Subject: Servo motor for the heavy axis of our hire robots

We build heavy six-axis handling robots and rent them to foundries and press shops. They work hard there and seldom see the same operator twice. For the heaviest axis we need an AC servo motor with a holding brake and an absolute encoder, 3,000 a year.

It must give 5.5 kW at 2,000 rpm without pause, 70 N m for three seconds, and run up to 3,000 rpm. Our 200 V three-phase amplifier supplies 40 A continuously and 110 A at peak. With the power off, the brake must hold 45 N m, worn or new. Its 24 V supply gives 2 A and can sag to 21.6 V. The encoder must know the axis position at switch-on. Its cable brings 5 V and a 3.6 V battery line.

The robot's side is fixed. The flange is 220 mm square, with a pilot of 200 h7, 4 mm high, and four 13.5 mm holes on a 235 mm circle. The shaft is plain, 32 mm across, and ends 50 mm ahead of the mounting face with three M5 threads on a 13 mm circle for the reducer's input gear. The gear puts 780 N across the shaft at half that length, and 290 N along it toward the motor. The reducer's oil reaches the flange. The plugs come from above: MIL-DTL-5015 insert 24-11 for power, and a ten-pin signal plug whose receptacle has a 26 mm flange.

Stay within the flange's square at the sides and below, 240 mm behind the mounting face and 185 mm above the shaft's centre, without our plugs. The limit is 29 kg. The motor works at any angle, in air up to 40 °C with no fan, and must meet IP65. Our fitters must be able to free it from a stuck pilot and lift it by hoist.

The maker is a motor works with its own press, which yields one piece per stroke.

---

## What the axis asks for

Rated torque is 5,500 W / 209 rad/s = 26.3 N m. The peak is 70 N m. There are four cases to size for: continuous heat, the peak, the gear's push on the shaft, and holding without power.

The flange already takes 220 x 220 mm, while length is limited. Torque grows with the square of the rotor's diameter but only in proportion to its length, so the motor should be wide and flat.

## Choices that set the layout

| Choice | Taken | Rejected | Why it loses |
|---|---|---|---|
| Stator | Bore 124, stack 65 | Bore 90 | Needs 65 x (124/90)² = 123 mm of stack; the motor grows from 225 to 283 mm behind the face, and 240 is allowed |
| Stator core | Whole rings | Twelve segments | 12 x 130 x 3,000 = 4.7 million strokes a year against 390,000 |
| Brake | Disc gripped on two faces | One face | 45 N m needs 45 / (0.28 x 0.0585) = 2,750 N of springs; the hot coil pulls about 1,650 N |
| Body | Extruded housing between two castings | One deep cast pot | 1.5° of draft over 144 mm is 3.8 mm; a panel that keeps 109.5 at its thin end would reach 113 at the other, and 110 is allowed |

From the front come the seal, locating bearing, stator and rotor, brake, floating bearing and encoder. The rear bearing reaches 8 mm into the brake's magnet body, which saves that length.

## Getting 70 N m from 200 volts

Twelve teeth face eight poles. Each tooth carries 64 turns of 1.25 mm wire, with four coils in parallel per phase. With hot magnets I estimate 1.94 mWb a pole, so a coil links 64 x 0.866 x 0.966 x 1.94 = 104 mWb. That gives 1.5 x 4 x 0.104 x √2 = 0.88 N m per ampere: 30 A rated and 80 A at peak. I allow 32 and 96 A for losses and saturation.

At 3,000 rpm the same linkage makes about 160 V between lines. A hundred turns would make 250 V, more than the supply.

Each coil carries 8 A through about 0.26 Ω hot, so the copper loses 12 x 8² x 0.26 = 200 W. The housing's fins and the flange must shed it. A stack of 55 would lose 245 W in its copper and some 380 W in all, and I estimate 109 to 116 °C at the brake body for it, too hot for an encoder rated for 115 °C. The stack of 65 saves 45 W of that, while its iron adds about 15 W and the brake's stronger coil 4 W, which leaves 354 W. The longer housing gives about 4% more surface, so the rise above 40 °C is (354/380) / 1.04 = 0.90 as large, and the brake body reaches 102 to 108 °C.

Sixteen magnets lie in two rows 7.5° apart, against cogging. A glass band 0.4 thick holds them and leaves an air gap of 0.8. At 3,000 rpm a 42 g magnet pulls about 0.042 x 314² x 0.058 = 240 N, which puts some 24 MPa into the band; such tape bears several hundred.

## Keeping stator and bearings tight in warm aluminium

The stator is 0.3 larger than its bore. Warming by 80 K takes 0.18 off that. With sheets and bore at their worst limits only about 0.01 remains, so four dog-point screws also lock the stack. At peak torque each takes 70 / (4 x 0.099) = 177 N.

Both bearings sit in steel sleeves shrunk into the castings. The front one is a 6208, the rear one a 6206, with centres 141 apart. The gear's 780 N acts 46 ahead of the front centre, so the rear carries 780 x 46/141 = 254 N and the front 1,034 N. With thrust the front counts as some 1.5 kN, and a 6208's rating of about 30 kN gives (30/1.5)³ x 10⁶ / (60 x 2,000) = 67,000 h.

A wave washer presses the shaft forward with 172 N/mm x 1.8 mm = 310 N cold. Warming by 80 K takes 25 N off, which leaves less than the gear's 290 N. With the shaft pointing up, the rotor's 77 N adds to the gear's push and the washer is overcome by about 57 N cold and 82 N warm. A retainer and a shaft ring then hold the front bearing. To keep the preload, a washer of some 450 N must replace this one.

Four M8 bolts clamp the frame at about 10 kN each, in steel inserts in the flange.

## Holding without power

Twelve springs of 32.3 N/mm, pressed by 3.7 mm, give 1,434 N. Two faces hold 2 x 0.35 x 1,434 x 0.0585 = 59 N m. When the gap has worn from 0.3 to 0.45 the springs give 1,376 N, and the brake holds 56 N m. A lining's friction varies, so I set 0.28 as the lowest allowed, and a batch below it is refused. There the worn brake holds 2 x 0.28 x 1,376 x 0.0585 = 45 N m. With the shaft up, the armature's 6 N makes that 44.9, and springs at their low limit give less. Stronger springs or a higher friction limit must make this up. Pressed by 3.2 mm, the springs would hold 48 N m worn and fall short below a friction of 0.33, and a heavy arm could sink.

The coil takes 42 W. Hot and at 21.6 V it keeps about 670 ampere-turns, which drive some 2.54 mWb across the worn gap. On poles of 2,280 and 4,880 mm² that pulls 0.00254² / (2 x 0.000001257) x (1/0.00228 + 1/0.00488) = 1,650 N, against the springs' 1,376 N.

The disc slides on a splined hub. The disc's bore is 64.8, so it passes over the 62 mm rear bearing, and cover and brake go on as one group. The hub's teeth are pointed because they meet the disc out of sight.

## Pieces, materials and processes

| Pieces | Material | Process and what it asks |
|---|---|---|
| Front flange | A356 | Gravity die casting; stock on turned faces |
| Housing | 6063-T6 | Extrusion, so one section carries fins and bolt ways; both seats bored in one chucking |
| Rear cover, encoder can, power box | A380 | Pressure die casting; 1° of draft or more |
| Stator and rotor sheets | M400-50A, 0.5 thick | Stamping from separate strips, since a stroke gives one piece |
| Tooth insulators | PPS-GF40 | Injection moulding; 1.2 walls |
| Slot liners, separators | Polyester laminate | Die-cut |
| Connection board | FR4, heavy copper | Etched |
| Shaft | 42CrMo4 | Turned, seal track hardened, seats ground |
| Balance plates | Stainless 304 | Stamped |
| Bearing sleeves | S355 | Turned; honed in place |
| Bearing retainer | S235 | Laser-cut |
| Lifting lug | S355 | Laser-cut and bent |
| Brake hub, disc | C45 | Turned and hobbed; laser-cut |
| Brake body | S235 | Forged ring, turned and milled |
| Armature, fixed plate | S235 | Laser-cut, ground flat |
| Brake spacers | 11SMnPb30 | Turned; picked by length |
| Brake springs | Spring steel | Coiled |
| Linings | Filled phenolic | Pressed, then faced |
| Gaskets | NBR | Die-cut |

Bearings, seals, magnets, brake coil, receptacles and encoder are bought. The encoder is a calibrated 17-bit unit with its own bearings, and it counts turns on the battery line.

## Wires and sealing

A ring-shaped board joins the coils. Epoxy buries it with the end turns, so brake dust cannot reach the winding. Three 5.5 mm² leads run through a window in the housing to the 46 A contacts, with slack so that the receptacle can be soldered outside its box. The earth lead has its own screw, in a blind hole that the resin cannot leave by. Seven leads join the encoder to its receptacle.

A fluororubber lip seal faces the oil. O-rings seal both housing joints, and flat gaskets seal the can, the box and the receptacles.

## Building it, and opening it again

1. Line, wind and connect the stator; drop it into the housing at 150 °C, lock it and pot it.
2. Build the rotor, balance it and press it into the flange's bearing.
3. Lower the housing over the rotor on a guide.
4. Fit cover and brake with the shaft free to turn, release the brake with 24 V so that the disc settles, and tighten the bolts.
5. Wire the power box; fit the encoder, write its zero and close the can; screw on the lifting lug.

The encoder can be changed by removing the can alone. M12 threads in the flange take jacking screws, and must not take lifting eyes. The flange's raised seat and a housing fin lie 12 to 13 from each thread's centre, so an eye's collar may be 24 across at most. A DIN 580 eye of M12 has a collar of 30, so it cannot seat and could bend or break. The motor's labels are still blank, and one must warn of this.

The hoist takes a steel lug on top of the housing instead. It stands 87 behind the mounting face, above the motor's centre of gravity, and all the jacking screws can work while the hoist holds the motor. At four times the motor's weight, 1,110 N, the lug's foot bears 1,110 x 16.5 / 153 = 120 MPa of the steel's 355, and each of its two M6 screws 1,110 x 25.5 / 9 / 2 = 1.6 kN. On an upright axis the pull can run along the motor: then the foot bears 1,110 x 38.5 / 153 = 280 MPa and each screw 2.4 kN, where the housing's threads hold some 10 kN. The lug has still to be tested under load.

## Verdict against the brief

| Target | Verdict |
|---|---|
| 5.5 kW continuous, 40 °C air | To be tested; I estimate 102 to 108 °C at the brake body, and the encoder is rated for 115 °C |
| 70 N m for 3 s | To be tested; 96 A estimated |
| 3,000 rpm on 200 V | Met without load, 160 V hot and about a tenth more with cold magnets; torque at that speed to be tested |
| 40 A and 110 A | Met by estimate, 32 and 96 A |
| Hold 45 N m | By calculation, worn: met at a friction of 0.35 with 56 N m, missed at 0.28 with 44.9 N m, shaft up, until springs or friction limit are raised; the lining's lowest friction is to be tested |
| Brake on 24 V, 2 A | Met, 1.75 A |
| Release at 21.6 V | To be tested, up to a gap of 0.45; by calculation the coil pulls 1,650 N there against 1,376 N |
| Position at switch-on | Met while the battery line stays connected |
| Shaft loads | Strength met: 67,000 h at the front bearing, 780 x 37 / 5,180 = 6 MPa of bending at the shaft's ring groove; preload missed, as the full push takes it away warm or with the shaft up, until the washer is changed |
| Flange, shaft and plugs | Met: pilot 200 h7 x 4, four 13.5 holes on 235, shaft 32 ending at 50 with three M5 on 13, insert 24-11, signal flange 26 |
| 220 square, 240 behind, 185 above | Met: 220, 225 and 167 |
| 29 kg | Met by calculation, 28.2 kg; to be weighed |
| IP65, and oil kept out at the shaft | To be tested |
| Freeing and lifting | Freeing not shown: what the four M12 threads bear in the cast flange must be worked out, and tried on a stuck pilot; lifting met by calculation, 280 MPa of 355, and the lug is to be tested under load |
| 3,000 a year, one piece per stroke | One piece per stroke met, with 2 x 130 x 3,000 = 780,000 sheets a year; the press's free hours are to be confirmed |

The trade-offs are these:

- Unplugging the encoder cable loses the turn count. The axis must then be referenced again; we have to ask you whether that will do.
- The lug lets the motor hang with its shaft level. On an upright axis the motor would swing as its pilot comes free, so a second sling round the housing must steady it.
- The winding has no thermistor. The amplifier's overload trip and the encoder's heat alarm guard it, provided that your amplifier has the one and reads the other, which you have yet to confirm.
- The brake allows 0.15 of wear before its spacers must be changed, with the rear end off. It is sized to hold; emergency stops from speed are to be tested.
- The stator's grip distorts the housing's end seats. The boring allowances of 0.04 and 0.06 are calculated and need confirming on the first piece.
- If the three M5 screws carried 70 N m alone, each would take 70 / (3 x 0.0065) = 3.6 kN in shear. The gear therefore needs a tight bore on the shaft. Does yours have one? The shaft's tolerance, not in the model yet, depends on your answer.

We can't release the motor until the brake has been given a margin in its hold and tested at its lowest friction and at 21.6 V, the lug under load, and the whole motor for heat at 5.5 kW: an arm or the motor could fall, or the encoder fail.

design.py (build123d, millimetres) builds the pieces and their assembly, and ends with product, the parts list, where each made piece names the folder of its shop programs. Its other words: bodies: what moves as one, the first standing still; joins: how the copies of a body hold; joints: a tree, each at 0 in the pose drawn; after: joints that move first; stops: copies that meet at the end of a range; springs: their two ends; cables: drawn only; order: each copy with the way it comes from, and how far; show: about six seconds of the product at work; part_of: the larger machine; in_place: wound, tied or threaded where it sits; yearly: how many are made in a year; spec: the ratings, loads, sizes and flows of such a product; drives: what moves each axis; tools: tool points with their payload; tolerances: datums, sizes and fits that matter, by piece. Part 1 of 3:

FILE: design.py
"""Flat AC servo motor for a heavy robot axis: 5.5 kW, 2000 rpm, with holding brake and absolute encoder."""
from functools import cache
from math import acos, atan, cos, degrees, hypot, radians, sin, sqrt, tan

from build123d import *

# Round pieces have the motor's axis as z, pointing to the rear, and y up. A station (_Z) is measured from the mounting face.

SQUARE, CORNER_D, FLANGE_T, EAR_T, EAR_NOTCH = 220, 270, 16, 15, 64
AXIS_HEIGHT = SQUARE / 2
PILOT_D, PILOT_H, RECESS_D = 200, 4, 192
PILOT_PLAY = 0.023
MOUNT_PCD, MOUNT_D, JACK_PCD, JACK_M, JACK_ANGLE = 235, 13.5, 250, 12, 52.5
SPOT_D, SPOT_DEPTH, JACK_SINK = 20, 1, 13.5
STAR_D, STAR_H, STAR_RIB = 70, 2, 12
SEAL_D, SEAL_W, SEAL_STOP_D = 58, 8, 54
WEB_T, RIB_T, RIB_Z, RIBS = 6, 5, 17, 8
FRONT_BOSS_D, FLANGE_ROOM_D = 102, 186
SPIGOT_H, SPIGOT_PLAY, CORD, GLAND_W, GLAND_DEPTH, GLAND_AT = 6, 0.015, 2, 2.8, 1.5, 1.4  # the spigots are drawn at the middle of h6
STOCK, FLANGE_STOCK, DRAFT, CORE_DRAFT, LEAD_IN = 0.7, 1.2, 1.5, 2.5, 0.5

# Housing
HOUSING_L, CORE_R, GROOVE_DEPTH, GROOVES = 144, 108, 0.6, 360
PANEL_R, PANEL_W = 109.5, 53
FIN_T, FINS = 3, [(21, 117.5), (55.5, 113.5), (62.5, 120), (69, 117.5)]  # angle and tip radius in each quarter
LOBE_ANGLE, LOBE_W, LOBE_R = 30, 18, 121.5
TIE_PCD, TIE_M, TIE_L, TIE_HOLE = 228, 8, 170, 9  # tightened to 15 N m: 10 kN each, 16.5 kN when warm
INSERT_M, INSERT_PITCH, INSERT_L, INSERT_THREAD, INSERT_HOLE = 12, 1.25, 10, 12.5, (10.8, 14.5)  # the bolts pass right through steel inserts, which pull out at 31 kN
LOCK_Z, LOCK_M, LOCK_L = 83, 8, 10
FRONT_BORE, REAR_BORE, BORE_LEAD = 197, 200, (0.6, 1.3)  # the spigots' seats are drawn as they stand once the stator is shrunk in
FRONT_OPENS, REAR_CLOSES = 0.04, 0.06  # what the stator's shrink fit does to those seats; they are bored with this allowance
WINDOW_W, WINDOW_L, WINDOW_R, SLEEVE_T, SLEEVE_L = 26, 24, 5.5, 1.2, 12
DOWEL_AT, DOWEL_D, DOWEL_L, DOWEL_DEPTH, DOWEL_HOLE = (20, -103), 4, 10, 6, 4.5
EARTH_Z, EARTH_M, EARTH_THREAD, EARTH_HOLE = 116, 4, 7.6, 8.7  # blind, since the stator's resin is poured behind this wall
TIE_WAY = 10  # the tie bolts' ways are left as extruded: ISO 273 coarse

# Rear cover
COVER_Z, COVER_T = FLANGE_T + HOUSING_L, 9
COVER_FLAT, COVER_NOTCH, COVER_TIP, COVER_ROOT = 56, 70, 101, 85
PAD_AF, PAD_H = 93, 10
PAD_Z = COVER_Z + COVER_T + PAD_H
BRAKE_PCD, BRAKE_M, BRAKE_ANGLE = 176, 6, 30
COVER_WALL, BRAKE_SEAT, BRAKE_SEAT_D, BRAKE_PILOT_D, BRAKE_PILOT_PLAY = 5, 2, 160, 190, 0.12
REAR_BOSS_D, REAR_BOSS_H, PAD_ROOM_D, TAIL_WAY_D = 73, 8, 83, 24

# Bearings in steel sleeves: the front one is clamped, the rear one floats against a wave washer
FRONT_BEARING, FRONT_BEARING_Z = (40, 80, 18), 12  # 6208
REAR_BEARING, REAR_BEARING_Z = (30, 62, 16), 154  # 6206
FRONT_SLEEVE_D, REAR_SLEEVE_D, SLEEVE_FIT, FLOAT_PLAY = 86, 66, 0.1, 0.01  # 80 K of warming take 0.07 and 0.05 off the fit
RETAINER_D, RETAINER_BORE, RETAINER_T, RETAINER_PCD, RETAINER_THREAD, RETAINER_NIP = 106, 72, 3, 94, 8, 0.15
RETAINER_Z = FRONT_BEARING_Z + FRONT_BEARING[2]
FRONT_BOSS_Z = RETAINER_Z - RETAINER_NIP
WAVE_D, WAVE_W, WAVE_T, WAVE_ROOM = 61, 5, 0.9, 2  # 172 N/mm, pressed from 3.8: 310 N, which is more than the rated thrust
FRONT_RING, HUB_RING = (37.5, 1.75, 46.5), (33, 1.5, 41)  # DIN 471: groove, thickness, free edge
RING_PLAY, BEARING_GRIP = 0.1, 0.012

# Stator: 12 teeth in lined slots, wound, joined by a ring board and potted in the housing
STACK_Z, SHEET_T, SHEETS = 38, 0.5, 130
STACK_L = SHEET_T * SHEETS
STACK_END = STACK_Z + STACK_L
TEETH, STATOR_BORE, SHRINK_FIT = 12, 124, 0.3  # 80 K of warming take 0.18 off the fit
TOOTH_W, SHOE_R, YOKE_R, SLOT_MOUTH, BACK_GROOVE_W, BACK_GROOVE_R = 19, 65, 87, 4, 6, 98
LINER_T, LINER_CUFF, CUFF_NOTCH = 0.25, 3, 1
BOBBIN_T, BOBBIN_PLAY, SKIRT_L, SADDLE_H, INNER_CHEEK, OUTER_CHEEK = 1.2, 0.1, 8, 2, (32, 11), (44, 13.5)
PIN_AT, PIN_D, PIN_L, PIN_DEPTH, PIN_GRIP, PIN_POST, WIRE_NOTCH = (90, 7), 1.5, 16, 4, 0.01, (4.4, 6), 1.6
WIRE_D, NEEDLE_GAP = 1.25, 3.8
SEPARATOR, SEPARATOR_R = (19, 86, 0.5), 78.5
STAR_BOARD_D, STAR_BOARD_BORE, STAR_BOARD_T = 196, 162, 2.4
STAR_BOARD_Z = STACK_END + OUTER_CHEEK[1]
PHASE_R, PHASE_ANGLES, PHASE_HOLE, PHASE_LEAD_D, PIN_HOLE = 90, (41.5, 48.5, 135), 3.6, 4.2, 1.8
RESIN_BORE, RESIN_STEP_D, RESIN_COVER, RESIN_Z = 125, 160, 1, 123

# Rotor: 8 poles in two rows
POLES, CORE_AF, CORE_SEAT_D, CORE_PLAY, SKEW = 8, 110, 44, 0.05, 7.5
CORE_HOLE_D, CORE_HOLE_PCD = 14, 78
MAGNET_W, MAGNET_L, MAGNET_T, MAGNET_CROWN, BAND_T = 38, 32, 5.8, 50, 0.4
MAGNET_RIB, MAGNET_PLAY = 1, 0.15
BALANCE_D, BALANCE_T = 116, 3
CORE_KEY, HUB_KEY, KEY_DEPTH = (12, 8, 50), (10, 8, 20), 5  # DIN 6885 A
NUT_M, NUT_PITCH, NUT_D, NUT_T = 40, 1.5, 58, 9  # KM8

# Shaft
SHAFT_D, SHAFT_OUT, TRACK_D, TRACK_CONE = 32, 50, 35, 3
END_PCD, END_M, END_ANGLE, END_THREAD, CENTRE_D = 13, 5, 106, 12, 3.4
JOURNAL_Z, COLLAR_D, HUB_SEAT_D, HUB_Z = 7, 50, 35, 119
TAIL_D, TAIL_Z, TAIL_M, TAIL_THREAD = 12, 188, 4, 10

# Brake: 1434 N of springs on two faces at a radius of 58.5 hold 59 N m; at a gap worn to 0.45 they press with 1376 N, and the coil, hot at 21.6 V, pulls 1650 N
BODY_D, BODY_BORE, BODY_L, BODY_FLANGE_T = 156, 76, 24, 8
COIL_IN, COIL_OUT, COIL_DEPTH, LEAD_SLOT = 94, 126, 18, (7, 10.5)
POST_PCD, POST_M, POST_THREAD, SPACER_D, SPACER_SEAT, GUIDE_PLAY = 141, 5, 14, 10, (10.1, 3), 0.6
LINK_R, LINK_SOCKET, LINK_PLUG, LINK_IN = 73, (6.9, 17, 7.4), (3.9, 14, 5.4), 6  # two-pin connector of the coil, under the housing's window
SPRING_D, SPRING_WIRE, SPRING_COILS, SPRING_FREE, SPRING_POCKET = 10, 1.8, 6, 23, (10.5, 19)
SPRING_ANGLES = [BRAKE_ANGLE + 120 * k + a for k in range(3) for a in (24, 48, 72, 96)]
AIR_GAP, ARMATURE_D, ARMATURE_T, PLATE_T, PLATE_BORE = 0.3, 155, 5.8, 4.8, 78
DISC_D, DISC_T, LINING_BORE, LINING_T = 130, 3, 104, 2  # the spacers stand 0.5 off the rim, and keep the disc within reach of the spline's points
MODULE, SPLINE_TEETH, SPLINE_W, SPLINE_PLAY, HUB_L, HUB_BOSS_D = 2, 34, 15, 0.45, 22, 52
SPLINE_LEAD, POINT_DEPTH = 2, 2.7
DUST_BAND_T, DUST_BAND_LAP, DUST_BAND_GRIP, DUST_BAND_FREE = 1, 2.8, 0.4, 150  # drawn as fitted; the last is its bore as sold
BODY_Z = COVER_Z + BRAKE_SEAT - BODY_L
ARMATURE_Z = BODY_Z - AIR_GAP - ARMATURE_T
DISC_Z = ARMATURE_Z - LINING_T - DISC_T
PLATE_Z = DISC_Z - LINING_T - PLATE_T
SPACER_L = BODY_Z + SPACER_SEAT[1] - PLATE_Z - PLATE_T

# Encoder: a calibrated unit on its own bearings, with a blind hollow shaft of 12 and a plate spring against turning; from the pad's face
ENCODER_D, ENCODER_FOOT, ENCODER_H, QUILL_D, QUILL_WEB = 48, 3, 28, 20, 8
COUPLING_PCD, COUPLING_W, COUPLING_T, COUPLING_THREAD, COUPLING_HOLE = 60, 10, 0.3, 5, 5.8
SOCKET_Y, SOCKET_PITCH, SOCKET_PINS, SOCKET_DEPTH, PLUG_H = 15, 2, 7, 4.5, 6.5

# Encoder can and its receptacle (JN2AS10ML: flange 26, holes 20)
CAN_D, CAN_L, CAN_WALL, FOOT_SQUARE, FOOT_T = 82, 45, 3, 83, 4.5
CAN_BOSS_W, CAN_BOSS_Y, CAN_POCKET_Y = 40, 50.5, 43
FOOT_HOLES = [(sx * a, sy * b) for a, b in ((24.5, 37), (37, 24.5)) for sx in (1, -1) for sy in (1, -1)]
SIGNAL_Z, SIGNAL_FLANGE, SIGNAL_HOLES, SIGNAL_T, SIGNAL_D, SIGNAL_H, SIGNAL_BACK = 204, 26, 20, 2, 13.5, 8.5, (13, 8)
GASKET_T, GASKET_GAP = 0.6, 0.5
CAN_Z = PAD_Z + GASKET_GAP

# Power box and its receptacle (MIL-DTL-5015 shell 24: flange 44.5, holes 34.9, thread 1 1/2-18, rear barrel 35.3 in a hole of 36)
BOX_Z, BOX_W, BOX_FRONT, BOX_REAR, BOX_H, BOX_SKIRT, BOX_WALL, BOX_R = 137.5, 45.5, 32, 22, 30.5, 6, 3.6, 2.5
BOX_RIM, BOX_REBATE, REBATE_R, BOX_GASKET_T, BOX_HOLE = 0.9, 1.2, 3.2, 1.5, (36, 9)  # the bare rim stops the gasket's squeeze and earths the box
POWER_FLANGE, POWER_HOLES, POWER_T, POWER_D, POWER_H, POWER_BACK, PIN_PITCH = 44.5, 34.9, 3, 38.1, 20.5, (35.3, 8), 9
CAP_D, CAP_LIP_D, CAP_DEPTH, CAP_WALL, CAP_DOME, CAP_GRIP = 41, 44, 15, 1.2, 1.8, 0.4
HOUSING_TOP = AXIS_HEIGHT + PANEL_R
POWER_SEAT = HOUSING_TOP + BOX_H + GASKET_GAP

# Lifting lug: its upright stands above the centre of gravity; the threads are blind, since the stator lies behind this wall
LUG_Z, LUG_W, LUG_T, LUG_FOOT, LUG_H, LUG_EYE, LUG_ROUND = 87, 50, 5, 28, 46, (25, 26), 14
LUG_M, LUG_THREAD, LUG_HOLE, LUG_SCREWS = 6, 8, 9.4, [(18, -16.5), (-18, -16.5)]

# Labels, left blank
LABEL_T, RATING_LABEL, RATING_Z, CAUTION_LABEL = 0.1, (52, 37), 78, (31, 21)

PITCH = {3: 0.5, 4: 0.7, 5: 0.8, 6: 1, 8: 1.25, 12: 1.75}
CLEARANCE = {3: 3.4, 4: 4.5, 5: 5.5, 6: 6.6, 8: 9}
UP = (Align.CENTER, Align.CENTER, Align.MIN)
DOWN = (Align.CENTER, Align.CENTER, Align.MAX)


def polar(r, angle):
    return r * cos(radians(angle)), r * sin(radians(angle))


def circle_of(pcd, count, first):
    return [polar(pcd / 2, first + 360 * k / count) for k in range(count)]


def square_of(side):
    return [(sx * side / 2, sy * side / 2) for sx, sy in ((1, 1), (-1, 1), (-1, -1), (1, -1))]


def lean(height, angle=DRAFT):
    return height * tan(radians(angle))


def tap_drill(m):
    return {8: 6.8, 12: 10.2}.get(m, m - PITCH[m])


def drill_depth(m, thread):
    return thread + 2.5 * PITCH[m]


def half_section(points):
    """A section in r and z to revolve; a third number rounds that corner."""
    with BuildSketch(Plane.XZ, mode=Mode.PRIVATE) as section:
        Polygon(*[p[:2] for p in points], align=None)
        for r, z, radius in (p for p in points if len(p) == 3):
            fillet(section.vertices().sort_by_distance((r, z, 0))[0], radius)
    return section.sketch


def drilled(d, depth, flat=False):
    """The room of a blind hole that runs down from z = 0 and ends in the drill's point."""
    with BuildPart(mode=Mode.PRIVATE) as room:
        revolve(half_section([(0, 0), (d / 2, 0), (d / 2, -depth), (0, -depth - (0 if flat else d / 2 * tan(radians(20))))]), Axis.Z)
    return room.part


def tapped(m, thread, depth=None, flat=False):
    """The room of a blind tapped hole that runs down from z = 0."""
    with BuildPart(mode=Mode.PRIVATE) as room:
        add(drilled(tap_drill(m), depth or drill_depth(m, thread), flat))
        Cylinder(m / 2, thread, align=DOWN)
    return room.part


def facing(points, z, way=1):
    """Places on a face at z that looks toward +z (1) or -z (-1)."""
    return [Location((x, y, z), (0 if way > 0 else 180, 0, 0)) for x, y in points]


def ring(outer, bore, height):
    with BuildPart(mode=Mode.PRIVATE) as part:
        with BuildSketch():
            Circle(outer / 2)
            Circle(bore / 2, mode=Mode.SUBTRACT)
        extrude(amount=height)
    return part.part


TIES = circle_of(TIE_PCD, 4, LOBE_ANGLE)
MOUNTS = circle_of(MOUNT_PCD, 4, 45)
JACKS = circle_of(JACK_PCD, 4, JACK_ANGLE)
BRAKE_SCREWS = circle_of(BRAKE_PCD, 3, BRAKE_ANGLE)
POSTS = circle_of(POST_PCD, 3, BRAKE_ANGLE)
SPRINGS = [polar(POST_PCD / 2, a) for a in SPRING_ANGLES]
RETAINER_SCREWS = circle_of(RETAINER_PCD, 6, 0)
COUPLING_SCREWS = circle_of(COUPLING_PCD, 2, 0)
END_HOLES = circle_of(END_PCD, 3, END_ANGLE)
TOOTH_ANGLES = [360 * k / TEETH for k in range(TEETH)]
LOBE_ANGLES = [LOBE_ANGLE + 90 * k for k in range(4)]
PHASE_PADS = [polar(PHASE_R, a) for a in PHASE_ANGLES]
PINS = [polar(hypot(*PIN_AT), a + side * degrees(acos(PIN_AT[0] / hypot(*PIN_AT)))) for a in TOOTH_ANGLES for side in (1, -1)]


# ---------------------------------------------------------------- frame

@cache
def flange_casting():
    seat, boss, room, spigot = FRONT_SLEEVE_D / 2 - FLANGE_STOCK, FRONT_BOSS_D / 2, FLANGE_ROOM_D / 2, FRONT_BORE / 2 + FLANGE_STOCK
    back, top, hub = FLANGE_T + FLANGE_STOCK, FLANGE_T + SPIGOT_H + FLANGE_STOCK, FRONT_BOSS_Z + FLANGE_STOCK
    pilot = PILOT_D / 2 + FLANGE_STOCK
    with BuildPart(mode=Mode.PRIVATE) as casting:
        with BuildSketch(Plane.XY.offset(EAR_T)):
            Rectangle(SQUARE, SQUARE)
            Circle(CORNER_D / 2, mode=Mode.INTERSECT)
        extrude(amount=-EAR_T - FLANGE_STOCK, taper=DRAFT)
        with BuildSketch(Plane.XY.offset(EAR_T)):  # seat of the housing
            Rectangle(SQUARE, 2 * EAR_NOTCH)
            Rectangle(2 * EAR_NOTCH, SQUARE)
            Circle(CORE_R)
        extrude(amount=back - EAR_T, taper=DRAFT)
        revolve(half_section([(0, 1), (pilot + 2, 1), (pilot + 2, -FLANGE_STOCK), (pilot + 0.2, -FLANGE_STOCK, 0.8), (pilot, -PILOT_H - FLANGE_STOCK), (0, -PILOT_H - FLANGE_STOCK)]), Axis.Z)
        revolve(half_section([(0, EAR_T), (spigot + 3, EAR_T), (spigot + 3, back), (spigot + 0.3, back, 1.5), (spigot, top), (0, top)]), Axis.Z)
        revolve(half_section([(0, -PILOT_H - FLANGE_STOCK), (RECESS_D / 2 + 0.1, -PILOT_H - FLANGE_STOCK), (RECESS_D / 2 - 0.3, 0, 1.5), (0, 0)]), Axis.Z, mode=Mode.SUBTRACT)
        with BuildPart(mode=Mode.PRIVATE) as star:  # seal boss and the four low ribs of the front
            with BuildSketch() as plan:
                Circle(STAR_D / 2 + 0.5)
                Rectangle(RECESS_D + 4, STAR_RIB + 1, rotation=45)
                Rectangle(RECESS_D + 4, STAR_RIB + 1, rotation=-45)
                fillet(plan.vertices().filter_by(lambda v: hypot(v.X, v.Y) < STAR_D and abs(v.X * v.Y) > 1), 2)
            extrude(amount=-STAR_H, taper=15)
            fillet(star.faces().sort_by(Axis.Z)[0].edges(), 1)
            Cylinder(PILOT_D / 2 + 2, 1, align=UP)
            fillet(star.faces().filter_by(Plane.XY).filter_by_position(Axis.Z, -0.1, 0.1)[0].inner_wires()[0].edges(), 1)
            Cylinder(RECESS_D / 2 + 0.5, 2 * STAR_H + 2, mode=Mode.INTERSECT)
        add(star.part)
        with BuildPart(mode=Mode.PRIVATE) as bay:  # one of the bays between the inner ribs
            with BuildSketch(Plane.XY.offset(RIB_Z)) as plan:
                Circle(room - lean(top - RIB_Z, CORE_DRAFT))
                Circle(boss + lean(hub - RIB_Z, CORE_DRAFT), mode=Mode.SUBTRACT)
                nose = RIB_T / 2 / sin(radians(180 / RIBS))
                Polygon((nose, 0), (nose + room, room * tan(radians(180 / RIBS))), (nose + room, -room * tan(radians(180 / RIBS))), align=None, mode=Mode.INTERSECT)
                fillet(plan.vertices().filter_by(lambda v: abs(v.Y) > 1), 4)
            extrude(amount=WEB_T - RIB_Z, taper=CORE_DRAFT)
            fillet(bay.faces().sort_by(Axis.Z)[0].edges(), 2)
        revolve(half_section([(0, top), (room + 0.1, top), (room + 0.1 - lean(top - RIB_Z, CORE_DRAFT), RIB_Z), (0, RIB_Z)]), Axis.Z, mode=Mode.SUBTRACT)
        revolve(half_section([(0, RIB_Z), (boss - 0.1 + lean(hub - RIB_Z, CORE_DRAFT), RIB_Z), (boss - 0.1, hub), (0, hub)]), Axis.Z)
        with PolarLocations(0, RIBS):
            add(bay.part, mode=Mode.SUBTRACT)
        revolve(half_section([(0, FRONT_BEARING_Z + FLANGE_STOCK), (seat - 0.6, FRONT_BEARING_Z + FLANGE_STOCK, 2), (seat + 0.4, hub), (0, hub)]), Axis.Z, mode=Mode.SUBTRACT)  # the seal's bore is cast shut
    return casting.part


def spigot_line(bore, way):
    """A spigot with its O-ring groove and lead-in, in r and z from its root to its tip."""
    r, groove = (bore - SPIGOT_PLAY) / 2, bore / 2 - GLAND_DEPTH
    return [(x, way * z) for x, z in [(r, 0), (r, GLAND_AT), (groove, GLAND_AT), (groove, GLAND_AT + GLAND_W), (r, GLAND_AT + GLAND_W), (r, SPIGOT_H - LEAD_IN), (r - LEAD_IN, SPIGOT_H)]]


@cache
def make_front_flange():
    seat, shoulder, far, stop = FRONT_SLEEVE_D / 2, FRONT_BEARING[1] / 2 - 5, CORNER_D / 2 + 1, SEAL_W - STAR_H
    with BuildPart() as flange:
        add(flange_casting())
        revolve(half_section([(far, 0), (PILOT_D / 2, 0), (PILOT_D / 2, LEAD_IN - PILOT_H), (PILOT_D / 2 - LEAD_IN, -PILOT_H), (STAR_D, -PILOT_H), (STAR_D, -10), (far, -10)]), Axis.Z, mode=Mode.SUBTRACT)
        revolve(half_section([(far, FLANGE_T), *[(r, FLANGE_T + z) for r, z in spigot_line(FRONT_BORE, 1)], (STAR_D, FLANGE_T + SPIGOT_H), (STAR_D, FRONT_BOSS_Z), (0, FRONT_BOSS_Z), (0, 40), (far, 40)]), Axis.Z, mode=Mode.SUBTRACT)
        revolve(half_section([(0, -STAR_H), (SEAL_D / 2 + 1, -STAR_H), (SEAL_D / 2, 1 - STAR_H), (SEAL_D / 2, stop), (SEAL_STOP_D / 2, stop), (SEAL_STOP_D / 2, FRONT_BEARING_Z - 1),
                              (shoulder, FRONT_BEARING_Z - 1), (shoulder, FRONT_BEARING_Z), (seat, FRONT_BEARING_Z), (seat, FRONT_BOSS_Z - LEAD_IN), (seat + LEAD_IN, FRONT_BOSS_Z), (0, FRONT_BOSS_Z)]), Axis.Z, mode=Mode.SUBTRACT)
        with Locations(*facing(MOUNTS, EAR_T)):
            CounterBoreHole(MOUNT_D / 2, SPOT_D / 2, SPOT_DEPTH)
        with Locations(*facing(JACKS, 0, -1)):  # for jacking screws only: a lifting eye's collar does not seat here
            CounterSinkHole(JACK_M / 2, JACK_SINK / 2, counter_sink_angle=90)
        with Locations(*facing(TIES, FLANGE_T)):
            add(drilled(*INSERT_HOLE, flat=True), mode=Mode.SUBTRACT)
            Cylinder(INSERT_M / 2, INSERT_THREAD, align=DOWN, mode=Mode.SUBTRACT)
        with Locations(*facing(RETAINER_SCREWS, FRONT_BOSS_Z)):
            add(tapped(3, RETAINER_THREAD), mode=Mode.SUBTRACT)
        with Locations(*facing([DOWEL_AT], FLANGE_T)):
            add(drilled(DOWEL_D, DOWEL_DEPTH), mode=Mode.SUBTRACT)
    return flange.part


@cache
def housing_outline():
    """The outside of the extrusion: a finely grooved round with a panel, four fins and a bolt lobe in each quarter."""
    with BuildSketch(mode=Mode.PRIVATE) as outline:
        Polygon(*[polar(CORE_R - GROOVE_DEPTH * (k % 2), 180 * k / GROOVES + 0.2) for k in range(2 * GROOVES)], align=None)
        with PolarLocations(0, 4):
            Polygon((90, -PANEL_W / 2 * 90 / PANEL_R), (PANEL_R, -PANEL_W / 2), (PANEL_R, PANEL_W / 2), (90, PANEL_W / 2 * 90 / PANEL_R), align=None)
        for angle, tip in FINS:
            with PolarLocations(tip - 10, 4, angle):
                RectangleRounded(20, FIN_T, 1)
        with PolarLocations(LOBE_R - 15, 4, LOBE_ANGLE):
            RectangleRounded(30, LOBE_W, 1)
    return outline.sketch


TOP_PANEL = Plane(origin=(0, PANEL_R, BOX_Z - FLANGE_T), x_dir=(1, 0, 0), z_dir=(0, 1, 0))
BOX_THREAD = 7


@cache
def make_housing():
    step, (flare, lead) = STACK_Z - FLANGE_T, BORE_LEAD
    with BuildPart() as housing:
        extrude(housing_outline(), HOUSING_L, dir=(0, 0, 1))
        with Locations(*TIES):
            Hole(TIE_WAY / 2)
        revolve(half_section([(0, 0), (FRONT_BORE / 2 + flare, 0), (FRONT_BORE / 2, lead), (FRONT_BORE / 2, step), (REAR_BORE / 2, step), (REAR_BORE / 2, HOUSING_L - lead), (REAR_BORE / 2 + flare, HOUSING_L), (0, HOUSING_L)]), Axis.Z, mode=Mode.SUBTRACT)
        with BuildSketch(TOP_PANEL):  # way for the leads
            RectangleRounded(WINDOW_W, WINDOW_L, WINDOW_R)
        extrude(amount=-15, mode=Mode.SUBTRACT)
        with Locations(TOP_PANEL):
            with Locations(*square_of(POWER_HOLES)):
                add(tapped(3, BOX_THREAD), mode=Mode.SUBTRACT)
            with Locations((0, BOX_Z - EARTH_Z)):
                add(tapped(EARTH_M, EARTH_THREAD, EARTH_HOLE, flat=True), mode=Mode.SUBTRACT)
            with Locations(*[(x, BOX_Z - LUG_Z - y) for x, y in LUG_SCREWS]):
                add(tapped(LUG_M, LUG_THREAD, LUG_HOLE, flat=True), mode=Mode.SUBTRACT)
        for angle in LOBE_ANGLES:  # side threads of the stator's lock screws
            with Locations(Plane(origin=(*polar(LOBE_R, angle), LOCK_Z - FLANGE_T), z_dir=(*polar(1, angle), 0))):
                CounterSinkHole(LOCK_M / 2, LOCK_M / 2 + 1, LOBE_R - 95, 90)
        with Locations(*facing([DOWEL_AT], 0, -1), *facing([DOWEL_AT], HOUSING_L)):
            add(drilled(DOWEL_HOLE, DOWEL_DEPTH), mode=Mode.SUBTRACT)
    return housing.part


@cache
def cover_casting():
    half, boss, seat, spigot = SQUARE / 2, REAR_BOSS_D / 2, REAR_SLEEVE_D / 2 - STOCK, REAR_BORE / 2 + STOCK
    floor, tip, top, pilot = COVER_T - COVER_WALL, -SPIGOT_H - STOCK, COVER_T + PAD_H + STOCK, TAIL_WAY_D / 2 - STOCK
    bottom = REAR_BEARING_Z + REAR_BEARING[2] + WAVE_ROOM - COVER_Z - STOCK
    corner = [(half, COVER_FLAT), (COVER_TIP, COVER_NOTCH), (COVER_ROOT, COVER_NOTCH), (COVER_NOTCH, COVER_ROOT), (COVER_NOTCH, COVER_TIP), (COVER_FLAT, half)]
    with BuildPart(mode=Mode.PRIVATE) as casting:
        with BuildSketch(Plane.XY.offset(-STOCK)) as plan:
            Polygon(*[(x * c - y * s, x * s + y * c) for c, s in ((1, 0), (0, 1), (-1, 0), (0, -1)) for x, y in corner], align=None)
            fillet(plan.vertices(), 3)
        extrude(amount=COVER_T + STOCK, taper=DRAFT)
        fillet(casting.faces().sort_by(Axis.Z)[-1].edges(), 1)
        with BuildSketch(Plane.XY.offset(COVER_T)) as pad:
            RegularPolygon(PAD_AF / 2 + lean(PAD_H), 8, major_radius=False, rotation=22.5)
            fillet(pad.vertices(), 2)
        extrude(amount=PAD_H + STOCK, taper=DRAFT)
        fillet(casting.faces().filter_by(Plane.XY).filter_by_position(Axis.Z, COVER_T - 0.1, COVER_T + 0.1)[0].inner_wires()[0].edges(), 1)
        revolve(half_section([(0, -STOCK), (spigot + 0.2, -STOCK), (spigot, tip), (0, tip)]), Axis.Z)
        revolve(half_section([(0, tip), (BRAKE_PILOT_D / 2 - STOCK + 0.1, tip), (BRAKE_PILOT_D / 2 - STOCK - 0.2, BRAKE_SEAT - STOCK), (BRAKE_SEAT_D / 2, BRAKE_SEAT - STOCK), (BRAKE_SEAT_D / 2 - 1, floor, 2), (0, floor)]), Axis.Z, mode=Mode.SUBTRACT)
        revolve(half_section([(0, floor - 1), (PAD_ROOM_D / 2 + 4, floor - 1), (PAD_ROOM_D / 2 + 4, floor), (PAD_ROOM_D / 2 + 0.4, floor, 2), (PAD_ROOM_D / 2, bottom + 1, 1.5), (boss + lean(bottom + REAR_BOSS_H), bottom + 1, 1.5),
                              (boss + lean(floor + REAR_BOSS_H), floor), (0, floor)]), Axis.Z, mode=Mode.SUBTRACT)
        revolve(half_section([(0, floor), (boss + lean(floor + REAR_BOSS_H), floor), (boss, -REAR_BOSS_H - STOCK), (0, -REAR_BOSS_H - STOCK)]), Axis.Z)
        revolve(half_section([(0, -REAR_BOSS_H - STOCK), (seat + 0.3, -REAR_BOSS_H - STOCK), (seat - 0.5, bottom, 1), (pilot + 0.2, bottom), (pilot - 0.3, top), (0, top)]), Axis.Z, mode=Mode.SUBTRACT)
    return casting.part


FOOT_THREAD = 6.5


@cache
def make_rear_cover():
    far, top = CORNER_D / 2, COVER_T + PAD_H
    bottom = REAR_BEARING_Z + REAR_BEARING[2] + WAVE_ROOM - COVER_Z
    with BuildPart() as cover:
        add(cover_casting())
        revolve(half_section([(far, 0), *spigot_line(REAR_BORE, -1), (BRAKE_PILOT_D / 2 + LEAD_IN, -SPIGOT_H), (BRAKE_PILOT_D / 2, LEAD_IN - SPIGOT_H), (BRAKE_PILOT_D / 2, BRAKE_SEAT), (60, BRAKE_SEAT), (60, -REAR_BOSS_H),
                              (REAR_SLEEVE_D / 2 + LEAD_IN, -REAR_BOSS_H), (REAR_SLEEVE_D / 2, LEAD_IN - REAR_BOSS_H), (REAR_SLEEVE_D / 2, bottom), (TAIL_WAY_D / 2, bottom), (TAIL_WAY_D / 2, top),
                              (far, top), (far, top + 2), (0, top + 2), (0, -12), (far, -12)]), Axis.Z, mode=Mode.SUBTRACT)
        with Locations(*TIES):
            Hole(TIE_HOLE / 2)
        with Locations(*BRAKE_SCREWS):
            Hole(CLEARANCE[BRAKE_M] / 2)
        with Locations(*facing(COUPLING_SCREWS, top)):
            add(tapped(3, COUPLING_THREAD, COUPLING_HOLE, flat=True), mode=Mode.SUBTRACT)
        with Locations(*facing(FOOT_HOLES, top)):
            add(tapped(3, FOOT_THREAD), mode=Mode.SUBTRACT)
        with Locations(*facing([DOWEL_AT], 0, -1)):
            add(drilled(DOWEL_D, DOWEL_DEPTH), mode=Mode.SUBTRACT)
    return cover.part


FRONT_SLEEVE = (FRONT_SLEEVE_D + SLEEVE_FIT, FRONT_BEARING[1], FRONT_BOSS_Z - FRONT_BEARING_Z)
REAR_SLEEVE = (REAR_SLEEVE_D + SLEEVE_FIT, REAR_BEARING[1] + FLOAT_PLAY, REAR_BEARING_Z + REAR_BEARING[2] + WAVE_ROOM - COVER_Z + REAR_BOSS_H)


def bearing_sleeve(outer, bore, length):
    """Shrunk into its boss with the end at z = 0 first, and honed there; the bore is drawn as honed."""
    with BuildPart() as sleeve:
        revolve(half_section([(bore / 2, 0), (outer / 2 - LEAD_IN, 0), (outer / 2, LEAD_IN), (outer / 2, length), (bore / 2 + LEAD_IN, length), (bore / 2, length - LEAD_IN)]), Axis.Z)
    return sleeve.part


def make_front_sleeve():
    return bearing_sleeve(*FRONT_SLEEVE)


def make_rear_sleeve():
    return bearing_sleeve(*REAR_SLEEVE)


def make_bearing_retainer():  # it bears on the outer ring only
    with BuildPart() as retainer:
        add(ring(RETAINER_D, RETAINER_BORE, RETAINER_T))
        with Locations(*facing(RETAINER_SCREWS, RETAINER_T)):
            CounterSinkHole(CLEARANCE[3] / 2, 2.24 * 3 / 2, counter_sink_angle=90)
    return retainer.part


# ---------------------------------------------------------------- stator

SLOT_ANGLE = 180 / TEETH


def across_slot(points):
    """The points of one side of the slot, mirrored to its other side and in the opposite order."""
    c, s = polar(1, 2 * SLOT_ANGLE)
    return [(x * c + y * s, x * s - y * c) for x, y in points[::-1]]


def slot_side(x, gap):
    """The point at x that lies half a gap off the middle of the slot."""
    return x, lean(x, SLOT_ANGLE) - gap / 2 / cos(radians(SLOT_ANGLE))


SLOT_FLANK = [(SHOE_R, TOOTH_W / 2), (YOKE_R, TOOTH_W / 2)]


def slot_line():
    """The slot between the teeth at 0 and 30 degrees, from its mouth round to its mouth."""
    side = [slot_side(STATOR_BORE / 2 - 5, SLOT_MOUTH), slot_side(SHOE_R, SLOT_MOUTH), *SLOT_FLANK]
    return [*side, slot_side(YOKE_R, 0), *across_slot(side)]


@cache
def make_stator_sheet():
    with BuildPart() as sheet:
        with BuildSketch():
            Circle((REAR_BORE + SHRINK_FIT) / 2)
            Circle(STATOR_BORE / 2, mode=Mode.SUBTRACT)
            with PolarLocations(0, TEETH):
                Polygon(*slot_line(), align=None, mode=Mode.SUBTRACT)
            with PolarLocations(BACK_GROOVE_R + 3, TEETH):
                Rectangle(6, BACK_GROOVE_W, mode=Mode.SUBTRACT)
        extrude(amount=SHEET_T)
    return sheet.part


@cache
def make_slot_liner():
    """One folded film from shoe to shoe, with cuffs past the stack on shoes and yoke; z = 0 is the middle of the stack."""
    with BuildPart() as liner:
        with BuildSketch() as section:
            Polygon(slot_side(SHOE_R, 0), *SLOT_FLANK, slot_side(YOKE_R, 0), *across_slot(SLOT_FLANK), align=None)
            fillet(section.vertices(), 2 * LINER_T)
            offset(amount=-LINER_T, mode=Mode.SUBTRACT)
            Rectangle(2 * SHOE_R + 20, SLOT_MOUTH + 0.2, rotation=SLOT_ANGLE, mode=Mode.SUBTRACT)
        extrude(amount=STACK_L / 2 + LINER_CUFF, both=True)
        with BuildSketch(Plane.XY.offset(STACK_L / 2), Plane.XY.offset(-STACK_L / 2 - LINER_CUFF)):  # the bobbins' saddles pass over the flanks
            with PolarLocations(YOKE_R, 2, 0, 2 * SLOT_ANGLE, endpoint=True):
                Rectangle(YOKE_R, TOOTH_W + 2 * CUFF_NOTCH)
        extrude(amount=LINER_CUFF, mode=Mode.SUBTRACT)
    return liner.part


SLOT_DEPTH, BOBBIN_OFF = YOKE_R - SHOE_R, LINER_T + BOBBIN_PLAY
LINED_TOOTH = TOOTH_W + 2 * (BOBBIN_OFF + BOBBIN_T)
PIN_POSTS = [(PIN_AT[0] - SHOE_R, side * PIN_AT[1]) for side in (1, -1)]
PIN_FLOOR = PIN_POST[1] - PIN_DEPTH


@cache
def make_tooth_insulator():
    """A bobbin's end, whose skirts reach into the slot liners: x runs out along the tooth from its shoe, z = 0 is the end of the stack."""
    x0, x1, y0 = BOBBIN_OFF, SLOT_DEPTH - BOBBIN_OFF, TOOTH_W / 2 + BOBBIN_OFF
    with BuildPart() as insulator:
        with BuildSketch():
            Polygon((x0, y0), (x1, y0), (x1, OUTER_CHEEK[0] / 2), (x1 - BOBBIN_T, OUTER_CHEEK[0] / 2), (x1 - BOBBIN_T, y0 + BOBBIN_T), (x0 + BOBBIN_T, y0 + BOBBIN_T), (x0 + BOBBIN_T, INNER_CHEEK[0] / 2), (x0, INNER_CHEEK[0] / 2), align=None)
        extrude(amount=-SKIRT_L, taper=0.5)
        mirror(about=Plane.XZ)
        with BuildSketch(Plane.YZ.offset(x0 + BOBBIN_T / 2)) as saddle:
            Rectangle(LINED_TOOTH, SADDLE_H, align=(Align.CENTER, Align.MIN))
            fillet(saddle.vertices().group_by(Axis.Y)[-1], 1.5)
        extrude(amount=x1 - x0 - BOBBIN_T)
        for x, (width, height) in ((x0 + BOBBIN_T / 2, INNER_CHEEK), (x1 - BOBBIN_T / 2, OUTER_CHEEK)):
            with BuildSketch():
                with Locations((x, 0)):
                    Rectangle(BOBBIN_T, width)
            extrude(amount=height, taper=0.5)
        with BuildSketch():  # posts of the terminal pins, each tied to the cheek by a rib
            with Locations(*PIN_POSTS):
                Circle(PIN_POST[0] / 2)
                Rectangle(PIN_POSTS[0][0] - x1 + BOBBIN_T / 2, BOBBIN_T, align=(Align.MAX, Align.CENTER))
        extrude(amount=PIN_POST[1], taper=0.5)
        with Locations(*facing(PIN_POSTS, PIN_POST[1])):
            add(drilled(PIN_D - PIN_GRIP, PIN_DEPTH, flat=True), mode=Mode.SUBTRACT)
        with BuildSketch(Plane.XY.offset(PIN_POST[1])):  # notches that lead the wire to the pins
            with Locations(*[(x1, y) for _, y in PIN_POSTS]):
                Rectangle(4 * BOBBIN_T, WIRE_NOTCH)
        extrude(amount=OUTER_CHEEK[1], taper=-1, mode=Mode.SUBTRACT)
    return insulator.part


def winding(x0, x1):
    """A coil's outside between two places along its tooth, which leaves a way for the winding needle beside it."""
    with BuildPart(mode=Mode.PRIVATE) as outside:
        for x in (x0, x1):
            build = slot_side(SHOE_R + x, NEEDLE_GAP)[1] - LINED_TOOTH / 2
            with BuildSketch(Plane.YZ.offset(x)):
                RectangleRounded(LINED_TOOTH + 2 * build, STACK_L + 2 * SADDLE_H + 2 * build, build + 1.5)
        loft(ruled=True)
    return outside.part


WRAP = (PIN_D + 2 * WIRE_D, PIN_D + 0.04, 2 * WIRE_D)


@cache
def make_coil():
    """64 turns round one tooth, with both ends wrapped round their pins; z = 0 is the middle of the stack."""
    margin, post_top = BOBBIN_OFF + BOBBIN_T + 0.1, STACK_L / 2 + PIN_POST[1]
    with BuildPart() as coil:
        add(winding(margin, SLOT_DEPTH - margin))
        with BuildSketch(Plane.YZ):
            RectangleRounded(LINED_TOOTH, STACK_L + 2 * SADDLE_H, 1.5)
        extrude(amount=SLOT_DEPTH, mode=Mode.SUBTRACT)
        with Locations(*facing(PIN_POSTS, post_top)):
            add(ring(*WRAP))
            with Locations(Location((-WRAP[1] / 2 - 0.3, 0, WIRE_D), (0, -90, 0))):
                Cylinder(WIRE_D / 2, 5, align=UP)
    return coil.part


@cache
def make_stator_resin():
    """Poured round a mandrel under vacuum: it closes the slots' mouths, and buries the end turns, the board and the roots of the leads; z is the station."""
    bore, front, rear, middle = RESIN_BORE / 2, FRONT_BORE / 2 - 0.02, REAR_BORE / 2 - 0.02, STACK_Z + STACK_L / 2
    nose, step, wall = STACK_Z - OUTER_CHEEK[1] - RESIN_COVER, STAR_BOARD_Z + RESIN_COVER, BOBBIN_OFF + BOBBIN_T
    with BuildPart(mode=Mode.PRIVATE) as tooth:  # the room of one wound tooth, drawn full
        add(winding(wall / 2, SLOT_DEPTH - wall / 2))
        Box(wall, INNER_CHEEK[0] + 0.4, STACK_L + 2 * INNER_CHEEK[1], align=(Align.MIN, Align.CENTER, Align.CENTER))
        with Locations((SLOT_DEPTH, 0)):
            Box(wall, 2 * slot_side(YOKE_R, 0)[1] + 0.4, STACK_L + 2 * OUTER_CHEEK[1], align=(Align.MAX, Align.CENTER, Align.CENTER))
        with Locations(*PIN_POSTS):
            Box(2 * (PIN_AT[0] - YOKE_R) + wall, PIN_POST[0], STACK_L + 2 * (PIN_POST[1] + WRAP[2]))
            Cylinder(PIN_D / 2, STACK_L / 2 + PIN_FLOOR + PIN_L, align=UP)
    with BuildPart() as resin:
        revolve(half_section([(bore, nose), (front, nose), (front, STACK_Z), (bore, STACK_Z)]), Axis.Z)
        revolve(half_section([(bore, STACK_END), (rear, STACK_END), (rear, RESIN_Z), (RESIN_STEP_D / 2 + LEAD_IN, RESIN_Z), (RESIN_STEP_D / 2, RESIN_Z - LEAD_IN), (RESIN_STEP_D / 2, step), (bore, step)]), Axis.Z)
        with Locations((0, 0, middle)):
            with PolarLocations(bore + 0.1, TEETH, SLOT_ANGLE):
                Box(YOKE_R - bore + 2, NEEDLE_GAP - 0.2, STACK_L, align=(Align.MIN, Align.CENTER, Align.CENTER))
            with PolarLocations(SHOE_R, TEETH):
                add(tooth.part, mode=Mode.SUBTRACT)
            with PolarLocations(SEPARATOR_R, TEETH, SLOT_ANGLE):
                with Locations((0, -NEEDLE_GAP / 2, 0)):
                    Box(SEPARATOR[0], 2 * SEPARATOR[2], SEPARATOR[1], mode=Mode.SUBTRACT)
        with Locations((0, 0, STAR_BOARD_Z)):
            add(ring(STAR_BOARD_D, STAR_BOARD_BORE, STAR_BOARD_T), mode=Mode.SUBTRACT)
        with Locations(*facing(PHASE_PADS, RESIN_Z)):
            Cylinder(PHASE_LEAD_D / 2, RESIN_Z - STAR_BOARD_Z - 1, align=DOWN, mode=Mode.SUBTRACT)
    return resin.part


def film(length, width, thickness, corner):
    with BuildPart(mode=Mode.PRIVATE) as part:
        with BuildSketch():
            RectangleRounded(length, width, corner)
        extrude(amount=thickness)
    return part.part


def make_phase_separator():
    return film(*SEPARATOR, 2)


def make_connection_board():
    with BuildPart() as board:
        add(ring(STAR_BOARD_D, STAR_BOARD_BORE, STAR_BOARD_T))
        with Locations(*PINS):
            Hole(PIN_HOLE / 2)
        with Locations(*PHASE_PADS):
            Hole(PHASE_HOLE / 2)
    return board.part


# ---------------------------------------------------------------- rotor

NUT_Z = STACK_END + BALANCE_T
RELIEF_D, RELIEF_W = NUT_M - 2.3, 3
CORE_KEY_Z, HUB_KEY_Z = STACK_Z + STACK_L / 2, HUB_Z + HUB_L / 2


def shaft_line(grooves=True):
    """The shaft's outline in r and z, from its front end to its tail."""
    journal, seat = (FRONT_BEARING[0] + BEARING_GRIP) / 2, (REAR_BEARING[0] + BEARING_GRIP) / 2
    rise = lambda r, z, c=LEAD_IN: [(r - c, z), (r, z + c)]
    fall = lambda r, z, c=LEAD_IN: [(r, z - c), (r - c, z)]
    groove = lambda r, d, z0, z1: [(r, z0), (d / 2, z0), (d / 2, z1), (r, z1)] if grooves else []
    collar_z, relief_z, hub_end = FRONT_BEARING_Z + FRONT_BEARING[2], NUT_Z - 1, HUB_Z + HUB_L
    return [*rise(SHAFT_D / 2, -SHAFT_OUT), (SHAFT_D / 2, -STAR_H - TRACK_CONE), (TRACK_D / 2, -STAR_H), (TRACK_D / 2, JOURNAL_Z),
            *rise(journal, JOURNAL_Z, 0.3), *groove(journal, FRONT_RING[0], FRONT_BEARING_Z - FRONT_RING[1] - RING_PLAY, FRONT_BEARING_Z), (journal, collar_z),
            *rise(COLLAR_D / 2, collar_z), *fall(COLLAR_D / 2, STACK_Z - BALANCE_T), (CORE_SEAT_D / 2, STACK_Z - BALANCE_T), *fall(CORE_SEAT_D / 2, relief_z),
            *([(RELIEF_D / 2, relief_z), (RELIEF_D / 2, relief_z + RELIEF_W), (NUT_M / 2, relief_z + RELIEF_W)] if grooves else [(NUT_M / 2, relief_z)]), *fall(NUT_M / 2, HUB_Z, 1),
            (HUB_SEAT_D / 2, HUB_Z), *groove(HUB_SEAT_D / 2, HUB_RING[0], hub_end, hub_end + HUB_RING[1] + RING_PLAY), *fall(HUB_SEAT_D / 2, REAR_BEARING_Z, 0.3),
            (seat, REAR_BEARING_Z), *fall(seat, REAR_BEARING_Z + REAR_BEARING[2]), (TAIL_D / 2, REAR_BEARING_Z + REAR_BEARING[2]), *fall(TAIL_D / 2, TAIL_Z)]


@cache
def make_shaft():
    with BuildPart() as shaft:
        revolve(half_section([(0, -SHAFT_OUT), *shaft_line(), (0, TAIL_Z)]), Axis.Z)
        for (width, _, length), d, z in ((CORE_KEY, CORE_SEAT_D, CORE_KEY_Z), (HUB_KEY, HUB_SEAT_D, HUB_KEY_Z)):
            with BuildSketch(Plane.YZ.offset(d / 2 - KEY_DEPTH)):
                with Locations((0, z)):
                    SlotOverall(length, width, rotation=90)
            extrude(amount=KEY_DEPTH + 1, mode=Mode.SUBTRACT)
        with Locations(*facing(END_HOLES, -SHAFT_OUT, -1)):  # screws of the reducer's input gear
            add(tapped(END_M, END_THREAD), mode=Mode.SUBTRACT)
            Cone(0, 3, 3, align=DOWN, mode=Mode.SUBTRACT)
        with Locations(*facing([(0, 0)], -SHAFT_OUT, -1)):
            Cone(0, CENTRE_D / 2, CENTRE_D / 2 * sqrt(3), align=DOWN, mode=Mode.SUBTRACT)
        with Locations((0, 0, TAIL_Z)):
            add(tapped(TAIL_M, TAIL_THREAD), mode=Mode.SUBTRACT)
            Cone(0, 3, 3 * sqrt(3), align=DOWN, mode=Mode.SUBTRACT)
    return shaft.part


CORE_KEYWAY = CORE_SEAT_D / 2 + CORE_KEY[1] - KEY_DEPTH + 0.3
HUB_KEYWAY = HUB_SEAT_D / 2 + HUB_KEY[1] - KEY_DEPTH + 0.3

@cache
def make_rotor_sheet():  # turned over, it gives the second row its skew
    with BuildPart() as sheet:
        with BuildSketch():
            RegularPolygon(CORE_AF / 2 + MAGNET_RIB, POLES, major_radius=False, rotation=180 / POLES + SKEW / 2)
            with PolarLocations(CORE_AF / 2, POLES, SKEW / 2):  # each magnet lies between two ribs
                Rectangle(2 * MAGNET_RIB, MAGNET_W + MAGNET_PLAY, align=(Align.MIN, Align.CENTER), mode=Mode.SUBTRACT)
            Circle((CORE_SEAT_D + CORE_PLAY) / 2, mode=Mode.SUBTRACT)
            Rectangle(CORE_KEYWAY, CORE_KEY[0] + CORE_PLAY, align=(Align.MIN, Align.CENTER), mode=Mode.SUBTRACT)
            with PolarLocations(CORE_HOLE_PCD / 2, POLES, 180 / POLES):
                Circle(CORE_HOLE_D / 2, mode=Mode.SUBTRACT)
        extrude(amount=SHEET_T)
    return sheet.part


def make_balance_plate():
    return ring(BALANCE_D, CORE_SEAT_D + 0.2, BALANCE_T)


def make_magnet():  # a loaf, thin at its edges against cogging
    with BuildPart() as magnet:
        with BuildSketch():
            Rectangle(MAGNET_T + 1, MAGNET_W, align=(Align.MIN, Align.CENTER))
            with Locations((MAGNET_T - MAGNET_CROWN, 0)):
                Circle(MAGNET_CROWN, mode=Mode.INTERSECT)
        extrude(amount=MAGNET_L)
    return magnet.part


def make_magnet_band():
    return ring(CORE_AF + 2 * (MAGNET_T + BAND_T), CORE_AF + 2 * MAGNET_T, STACK_L)


# ---------------------------------------------------------------- brake

BODY_FLANGE_D = BRAKE_PILOT_D - BRAKE_PILOT_PLAY


@cache
def make_brake_body():
    """z = 0 is the pole face."""
    r, flange, bore = BODY_D / 2, BODY_FLANGE_D / 2, BODY_BORE / 2
    with BuildPart() as body:
        revolve(half_section([(bore + LEAD_IN, 0), (r - LEAD_IN, 0), (r, LEAD_IN), (r, BODY_L - BODY_FLANGE_T), (flange - LEAD_IN, BODY_L - BODY_FLANGE_T), (flange, BODY_L - BODY_FLANGE_T + LEAD_IN),
                              (flange, BODY_L - 1), (flange - 1, BODY_L), (bore, BODY_L), (bore, LEAD_IN)]), Axis.Z)
        add(ring(COIL_OUT, COIL_IN, COIL_DEPTH), mode=Mode.SUBTRACT)
        with Locations(*facing(SPRINGS, 0, -1)):
            add(drilled(*SPRING_POCKET, flat=True), mode=Mode.SUBTRACT)
        with Locations(*facing(POSTS, 0, -1)):
            add(tapped(POST_M, POST_THREAD), mode=Mode.SUBTRACT)
            add(drilled(*SPACER_SEAT, flat=True), mode=Mode.SUBTRACT)
        with Locations(*BRAKE_SCREWS):
            Hole(BRAKE_M / 2)
        with Locations((0, COIL_OUT / 2 - 1)):  # open to the pole face, so that the coil drops in with its leads and socket
            Box(LEAD_SLOT[0], r - COIL_OUT / 2 + 2, LEAD_SLOT[1], align=(Align.CENTER, Align.MIN, Align.MIN), mode=Mode.SUBTRACT)
    return body.part


def make_brake_coil():
    return ring(COIL_OUT - 0.4, COIL_IN + 0.4, COIL_DEPTH - 1)


def make_brake_spring():
    return ring(SPRING_D, SPRING_D - 2 * SPRING_WIRE, SPRING_POCKET[1] + AIR_GAP)


def make_brake_armature():
    with BuildPart() as armature:
        with BuildSketch():
            Circle(ARMATURE_D / 2)
            Circle(BODY_BORE / 2, mode=Mode.SUBTRACT)
            with PolarLocations(POST_PCD / 2 + 8, 3, BRAKE_ANGLE):  # the spacers take the torque
                SlotCenterToCenter(16, SPACER_D + GUIDE_PLAY, mode=Mode.SUBTRACT)
        extrude(amount=ARMATURE_T)
    return armature.part


def make_brake_plate():
    with BuildPart() as plate:
        add(ring(BODY_D, PLATE_BORE, PLATE_T))
        with Locations(*facing(POSTS, 0, -1)):
            CounterSinkHole(CLEARANCE[POST_M] / 2, 2.24 * POST_M / 2, counter_sink_angle=90)
    return plate.part


def make_brake_spacer():  # sorted by length in steps of 0.02, and picked to set the air gap
    with BuildPart() as spacer:
        add(ring(SPACER_D, CLEARANCE[POST_M], SPACER_L))
        chamfer(spacer.edges().filter_by(GeomType.CIRCLE).group_by(SortBy.RADIUS)[-1], 0.3)
    return spacer.part


def spline_outline(root, tip, thicker):
    """Involute teeth between two radii, so much thicker than standard on the pitch circle."""
    pitch = MODULE * SPLINE_TEETH / 2
    base, involute = pitch * cos(radians(20)), lambda a: tan(a) - a
    half = lambda r: 90 / SPLINE_TEETH + degrees(thicker / 2 / pitch + involute(radians(20)) - involute(acos(min(base / r, 1))))
    middle, step = (root + tip) / 2, 360 / SPLINE_TEETH
    with BuildSketch(mode=Mode.PRIVATE) as outline:
        with BuildLine():
            for a in (step * k for k in range(SPLINE_TEETH)):
                ThreePointArc(*[polar(r, a - half(r)) for r in (root, middle, tip)])
                Line(polar(tip, a - half(tip)), polar(tip, a + half(tip)))
                ThreePointArc(*[polar(r, a + half(r)) for r in (tip, middle, root)])
                Line(polar(root, a + half(root)), polar(root, a + step - half(root)))
        make_face()
    return outline.sketch


HUB_TIP_D, HUB_BORE = MODULE * (SPLINE_TEETH + 2), HUB_SEAT_D + 0.02
HUB_ROOT_D = HUB_TIP_D - 4.5 * MODULE


@cache
def make_brake_hub():
    with BuildPart(mode=Mode.PRIVATE) as vee:  # one in each gap points the teeth, so that they turn and centre the released disc
        Cone(0, POINT_DEPTH, POINT_DEPTH, align=DOWN)
        with BuildSketch(Plane.YZ):
            Polygon((0, -POINT_DEPTH), (POINT_DEPTH, 0), (-POINT_DEPTH, 0), align=None)
        extrude(amount=3 * MODULE, dir=(1, 0, 0))
    with BuildPart() as hub:
        extrude(spline_outline(HUB_ROOT_D / 2, HUB_TIP_D / 2, 0), SPLINE_W)
        Cylinder(HUB_BOSS_D / 2, HUB_L, align=UP)
        revolve(half_section([(0, 0), (HUB_BORE / 2 + LEAD_IN, 0), (HUB_BORE / 2, LEAD_IN), (HUB_BORE / 2, HUB_L), (0, HUB_L)]), Axis.Z, mode=Mode.SUBTRACT)
        revolve(half_section([(HUB_TIP_D / 2 + 1, SPLINE_W - SPLINE_LEAD - 1), (HUB_TIP_D / 2 + 1, SPLINE_W + 1), (HUB_TIP_D / 2 - SPLINE_LEAD - 1, SPLINE_W + 1)]), Axis.Z, mode=Mode.SUBTRACT)
        with Locations((0, 0, SPLINE_W)):
            with PolarLocations(HUB_ROOT_D / 2 + LEAD_IN, SPLINE_TEETH, 180 / SPLINE_TEETH):
                add(vee.part, mode=Mode.SUBTRACT)
        Box(HUB_KEYWAY, HUB_KEY[0], HUB_L, align=(Align.MIN, Align.CENTER, Align.MIN), mode=Mode.SUBTRACT)
    return hub.part


@cache
def make_brake_disc():
    with BuildPart() as disc:
        Cylinder(DISC_D / 2, DISC_T, align=UP)
        extrude(spline_outline(HUB_TIP_D / 2 - 1.8 * MODULE, HUB_TIP_D / 2 + 0.4, SPLINE_PLAY), DISC_T, mode=Mode.SUBTRACT)
    return disc.part


def make_brake_lining():  # both are faced on the disc, parallel within 0.02
    return ring(DISC_D, LINING_BORE, LINING_T)


# ---------------------------------------------------------------- encoder can

def can_plan(inset, top):
    """The can's round and its connector boss, so far inside the root's outline."""
    with BuildSketch(mode=Mode.PRIVATE) as plan:
        Circle(CAN_D / 2 - inset)
        with Locations((0, top / 2)):
            RectangleRounded(CAN_BOSS_W + 1 - 2 * inset, top, 2.5)
        fillet(plan.vertices().filter_by(lambda v: 20 < v.Y < top - 3), 2.5)
    return plan.sketch


def foot_plan():
    with BuildSketch(mode=Mode.PRIVATE) as plan:
        Rectangle(FOOT_SQUARE, FOOT_SQUARE)
        Rectangle(PAD_AF + 1, PAD_AF + 1, rotation=45, mode=Mode.INTERSECT)
    return plan.sketch


@cache
def can_casting():
    with BuildPart(mode=Mode.PRIVATE) as casting:
        extrude(Pos(0, 0, -STOCK) * can_plan(0, CAN_BOSS_Y + 1.1), CAN_L + STOCK, taper=1)
        fillet(casting.faces().sort_by(Axis.Z)[-1].edges(), 1.5)
        extrude(Pos(0, 0, -STOCK) * foot_plan(), FOOT_T + STOCK, taper=DRAFT)
        with BuildPart(mode=Mode.PRIVATE) as room:
            extrude(Pos(0, 0, -STOCK) * can_plan(CAN_WALL - 0.2, CAN_POCKET_Y), CAN_L + STOCK - CAN_WALL, taper=DRAFT)
            fillet(room.faces().sort_by(Axis.Z)[-1].edges(), 1.2)
        add(room.part, mode=Mode.SUBTRACT)
    return casting.part


SIGNAL_SEAT = Plane(origin=(0, CAN_BOSS_Y, SIGNAL_Z - CAN_Z), x_dir=(1, 0, 0), z_dir=(0, 1, 0))
SIGNAL_HOLE_D, SIGNAL_THREAD = SIGNAL_BACK[0] + 1, 4.5


@cache
def make_encoder_can():
    with BuildPart() as can:
        add(can_casting())
        split(bisect_by=Plane.XY)
        split(bisect_by=SIGNAL_SEAT, keep=Keep.BOTTOM)
        with Locations(*FOOT_HOLES):
            Hole(CLEARANCE[3] / 2)
        with Locations(SIGNAL_SEAT):
            Cylinder(SIGNAL_HOLE_D / 2, 12, align=DOWN, mode=Mode.SUBTRACT)
            with Locations(*square_of(SIGNAL_HOLES)):
                add(tapped(3, SIGNAL_THREAD), mode=Mode.SUBTRACT)
    return can.part


def make_can_gasket():
    with BuildPart() as gasket:
        with BuildSketch():
            add(foot_plan())
            Rectangle(CAN_BOSS_W + 1, PAD_AF / 2, align=(Align.CENTER, Align.MIN))
            add(can_plan(CAN_WALL - 0.2, CAN_POCKET_Y), mode=Mode.SUBTRACT)
            for x, y in FOOT_HOLES:
                with Locations((x + 3 * x / abs(x), y + 3 * y / abs(y))):
                    SlotCenterToCenter(6 * sqrt(2), CLEARANCE[3], rotation=45 if x * y > 0 else -45, mode=Mode.SUBTRACT)
        extrude(amount=GASKET_T)
    return gasket.part
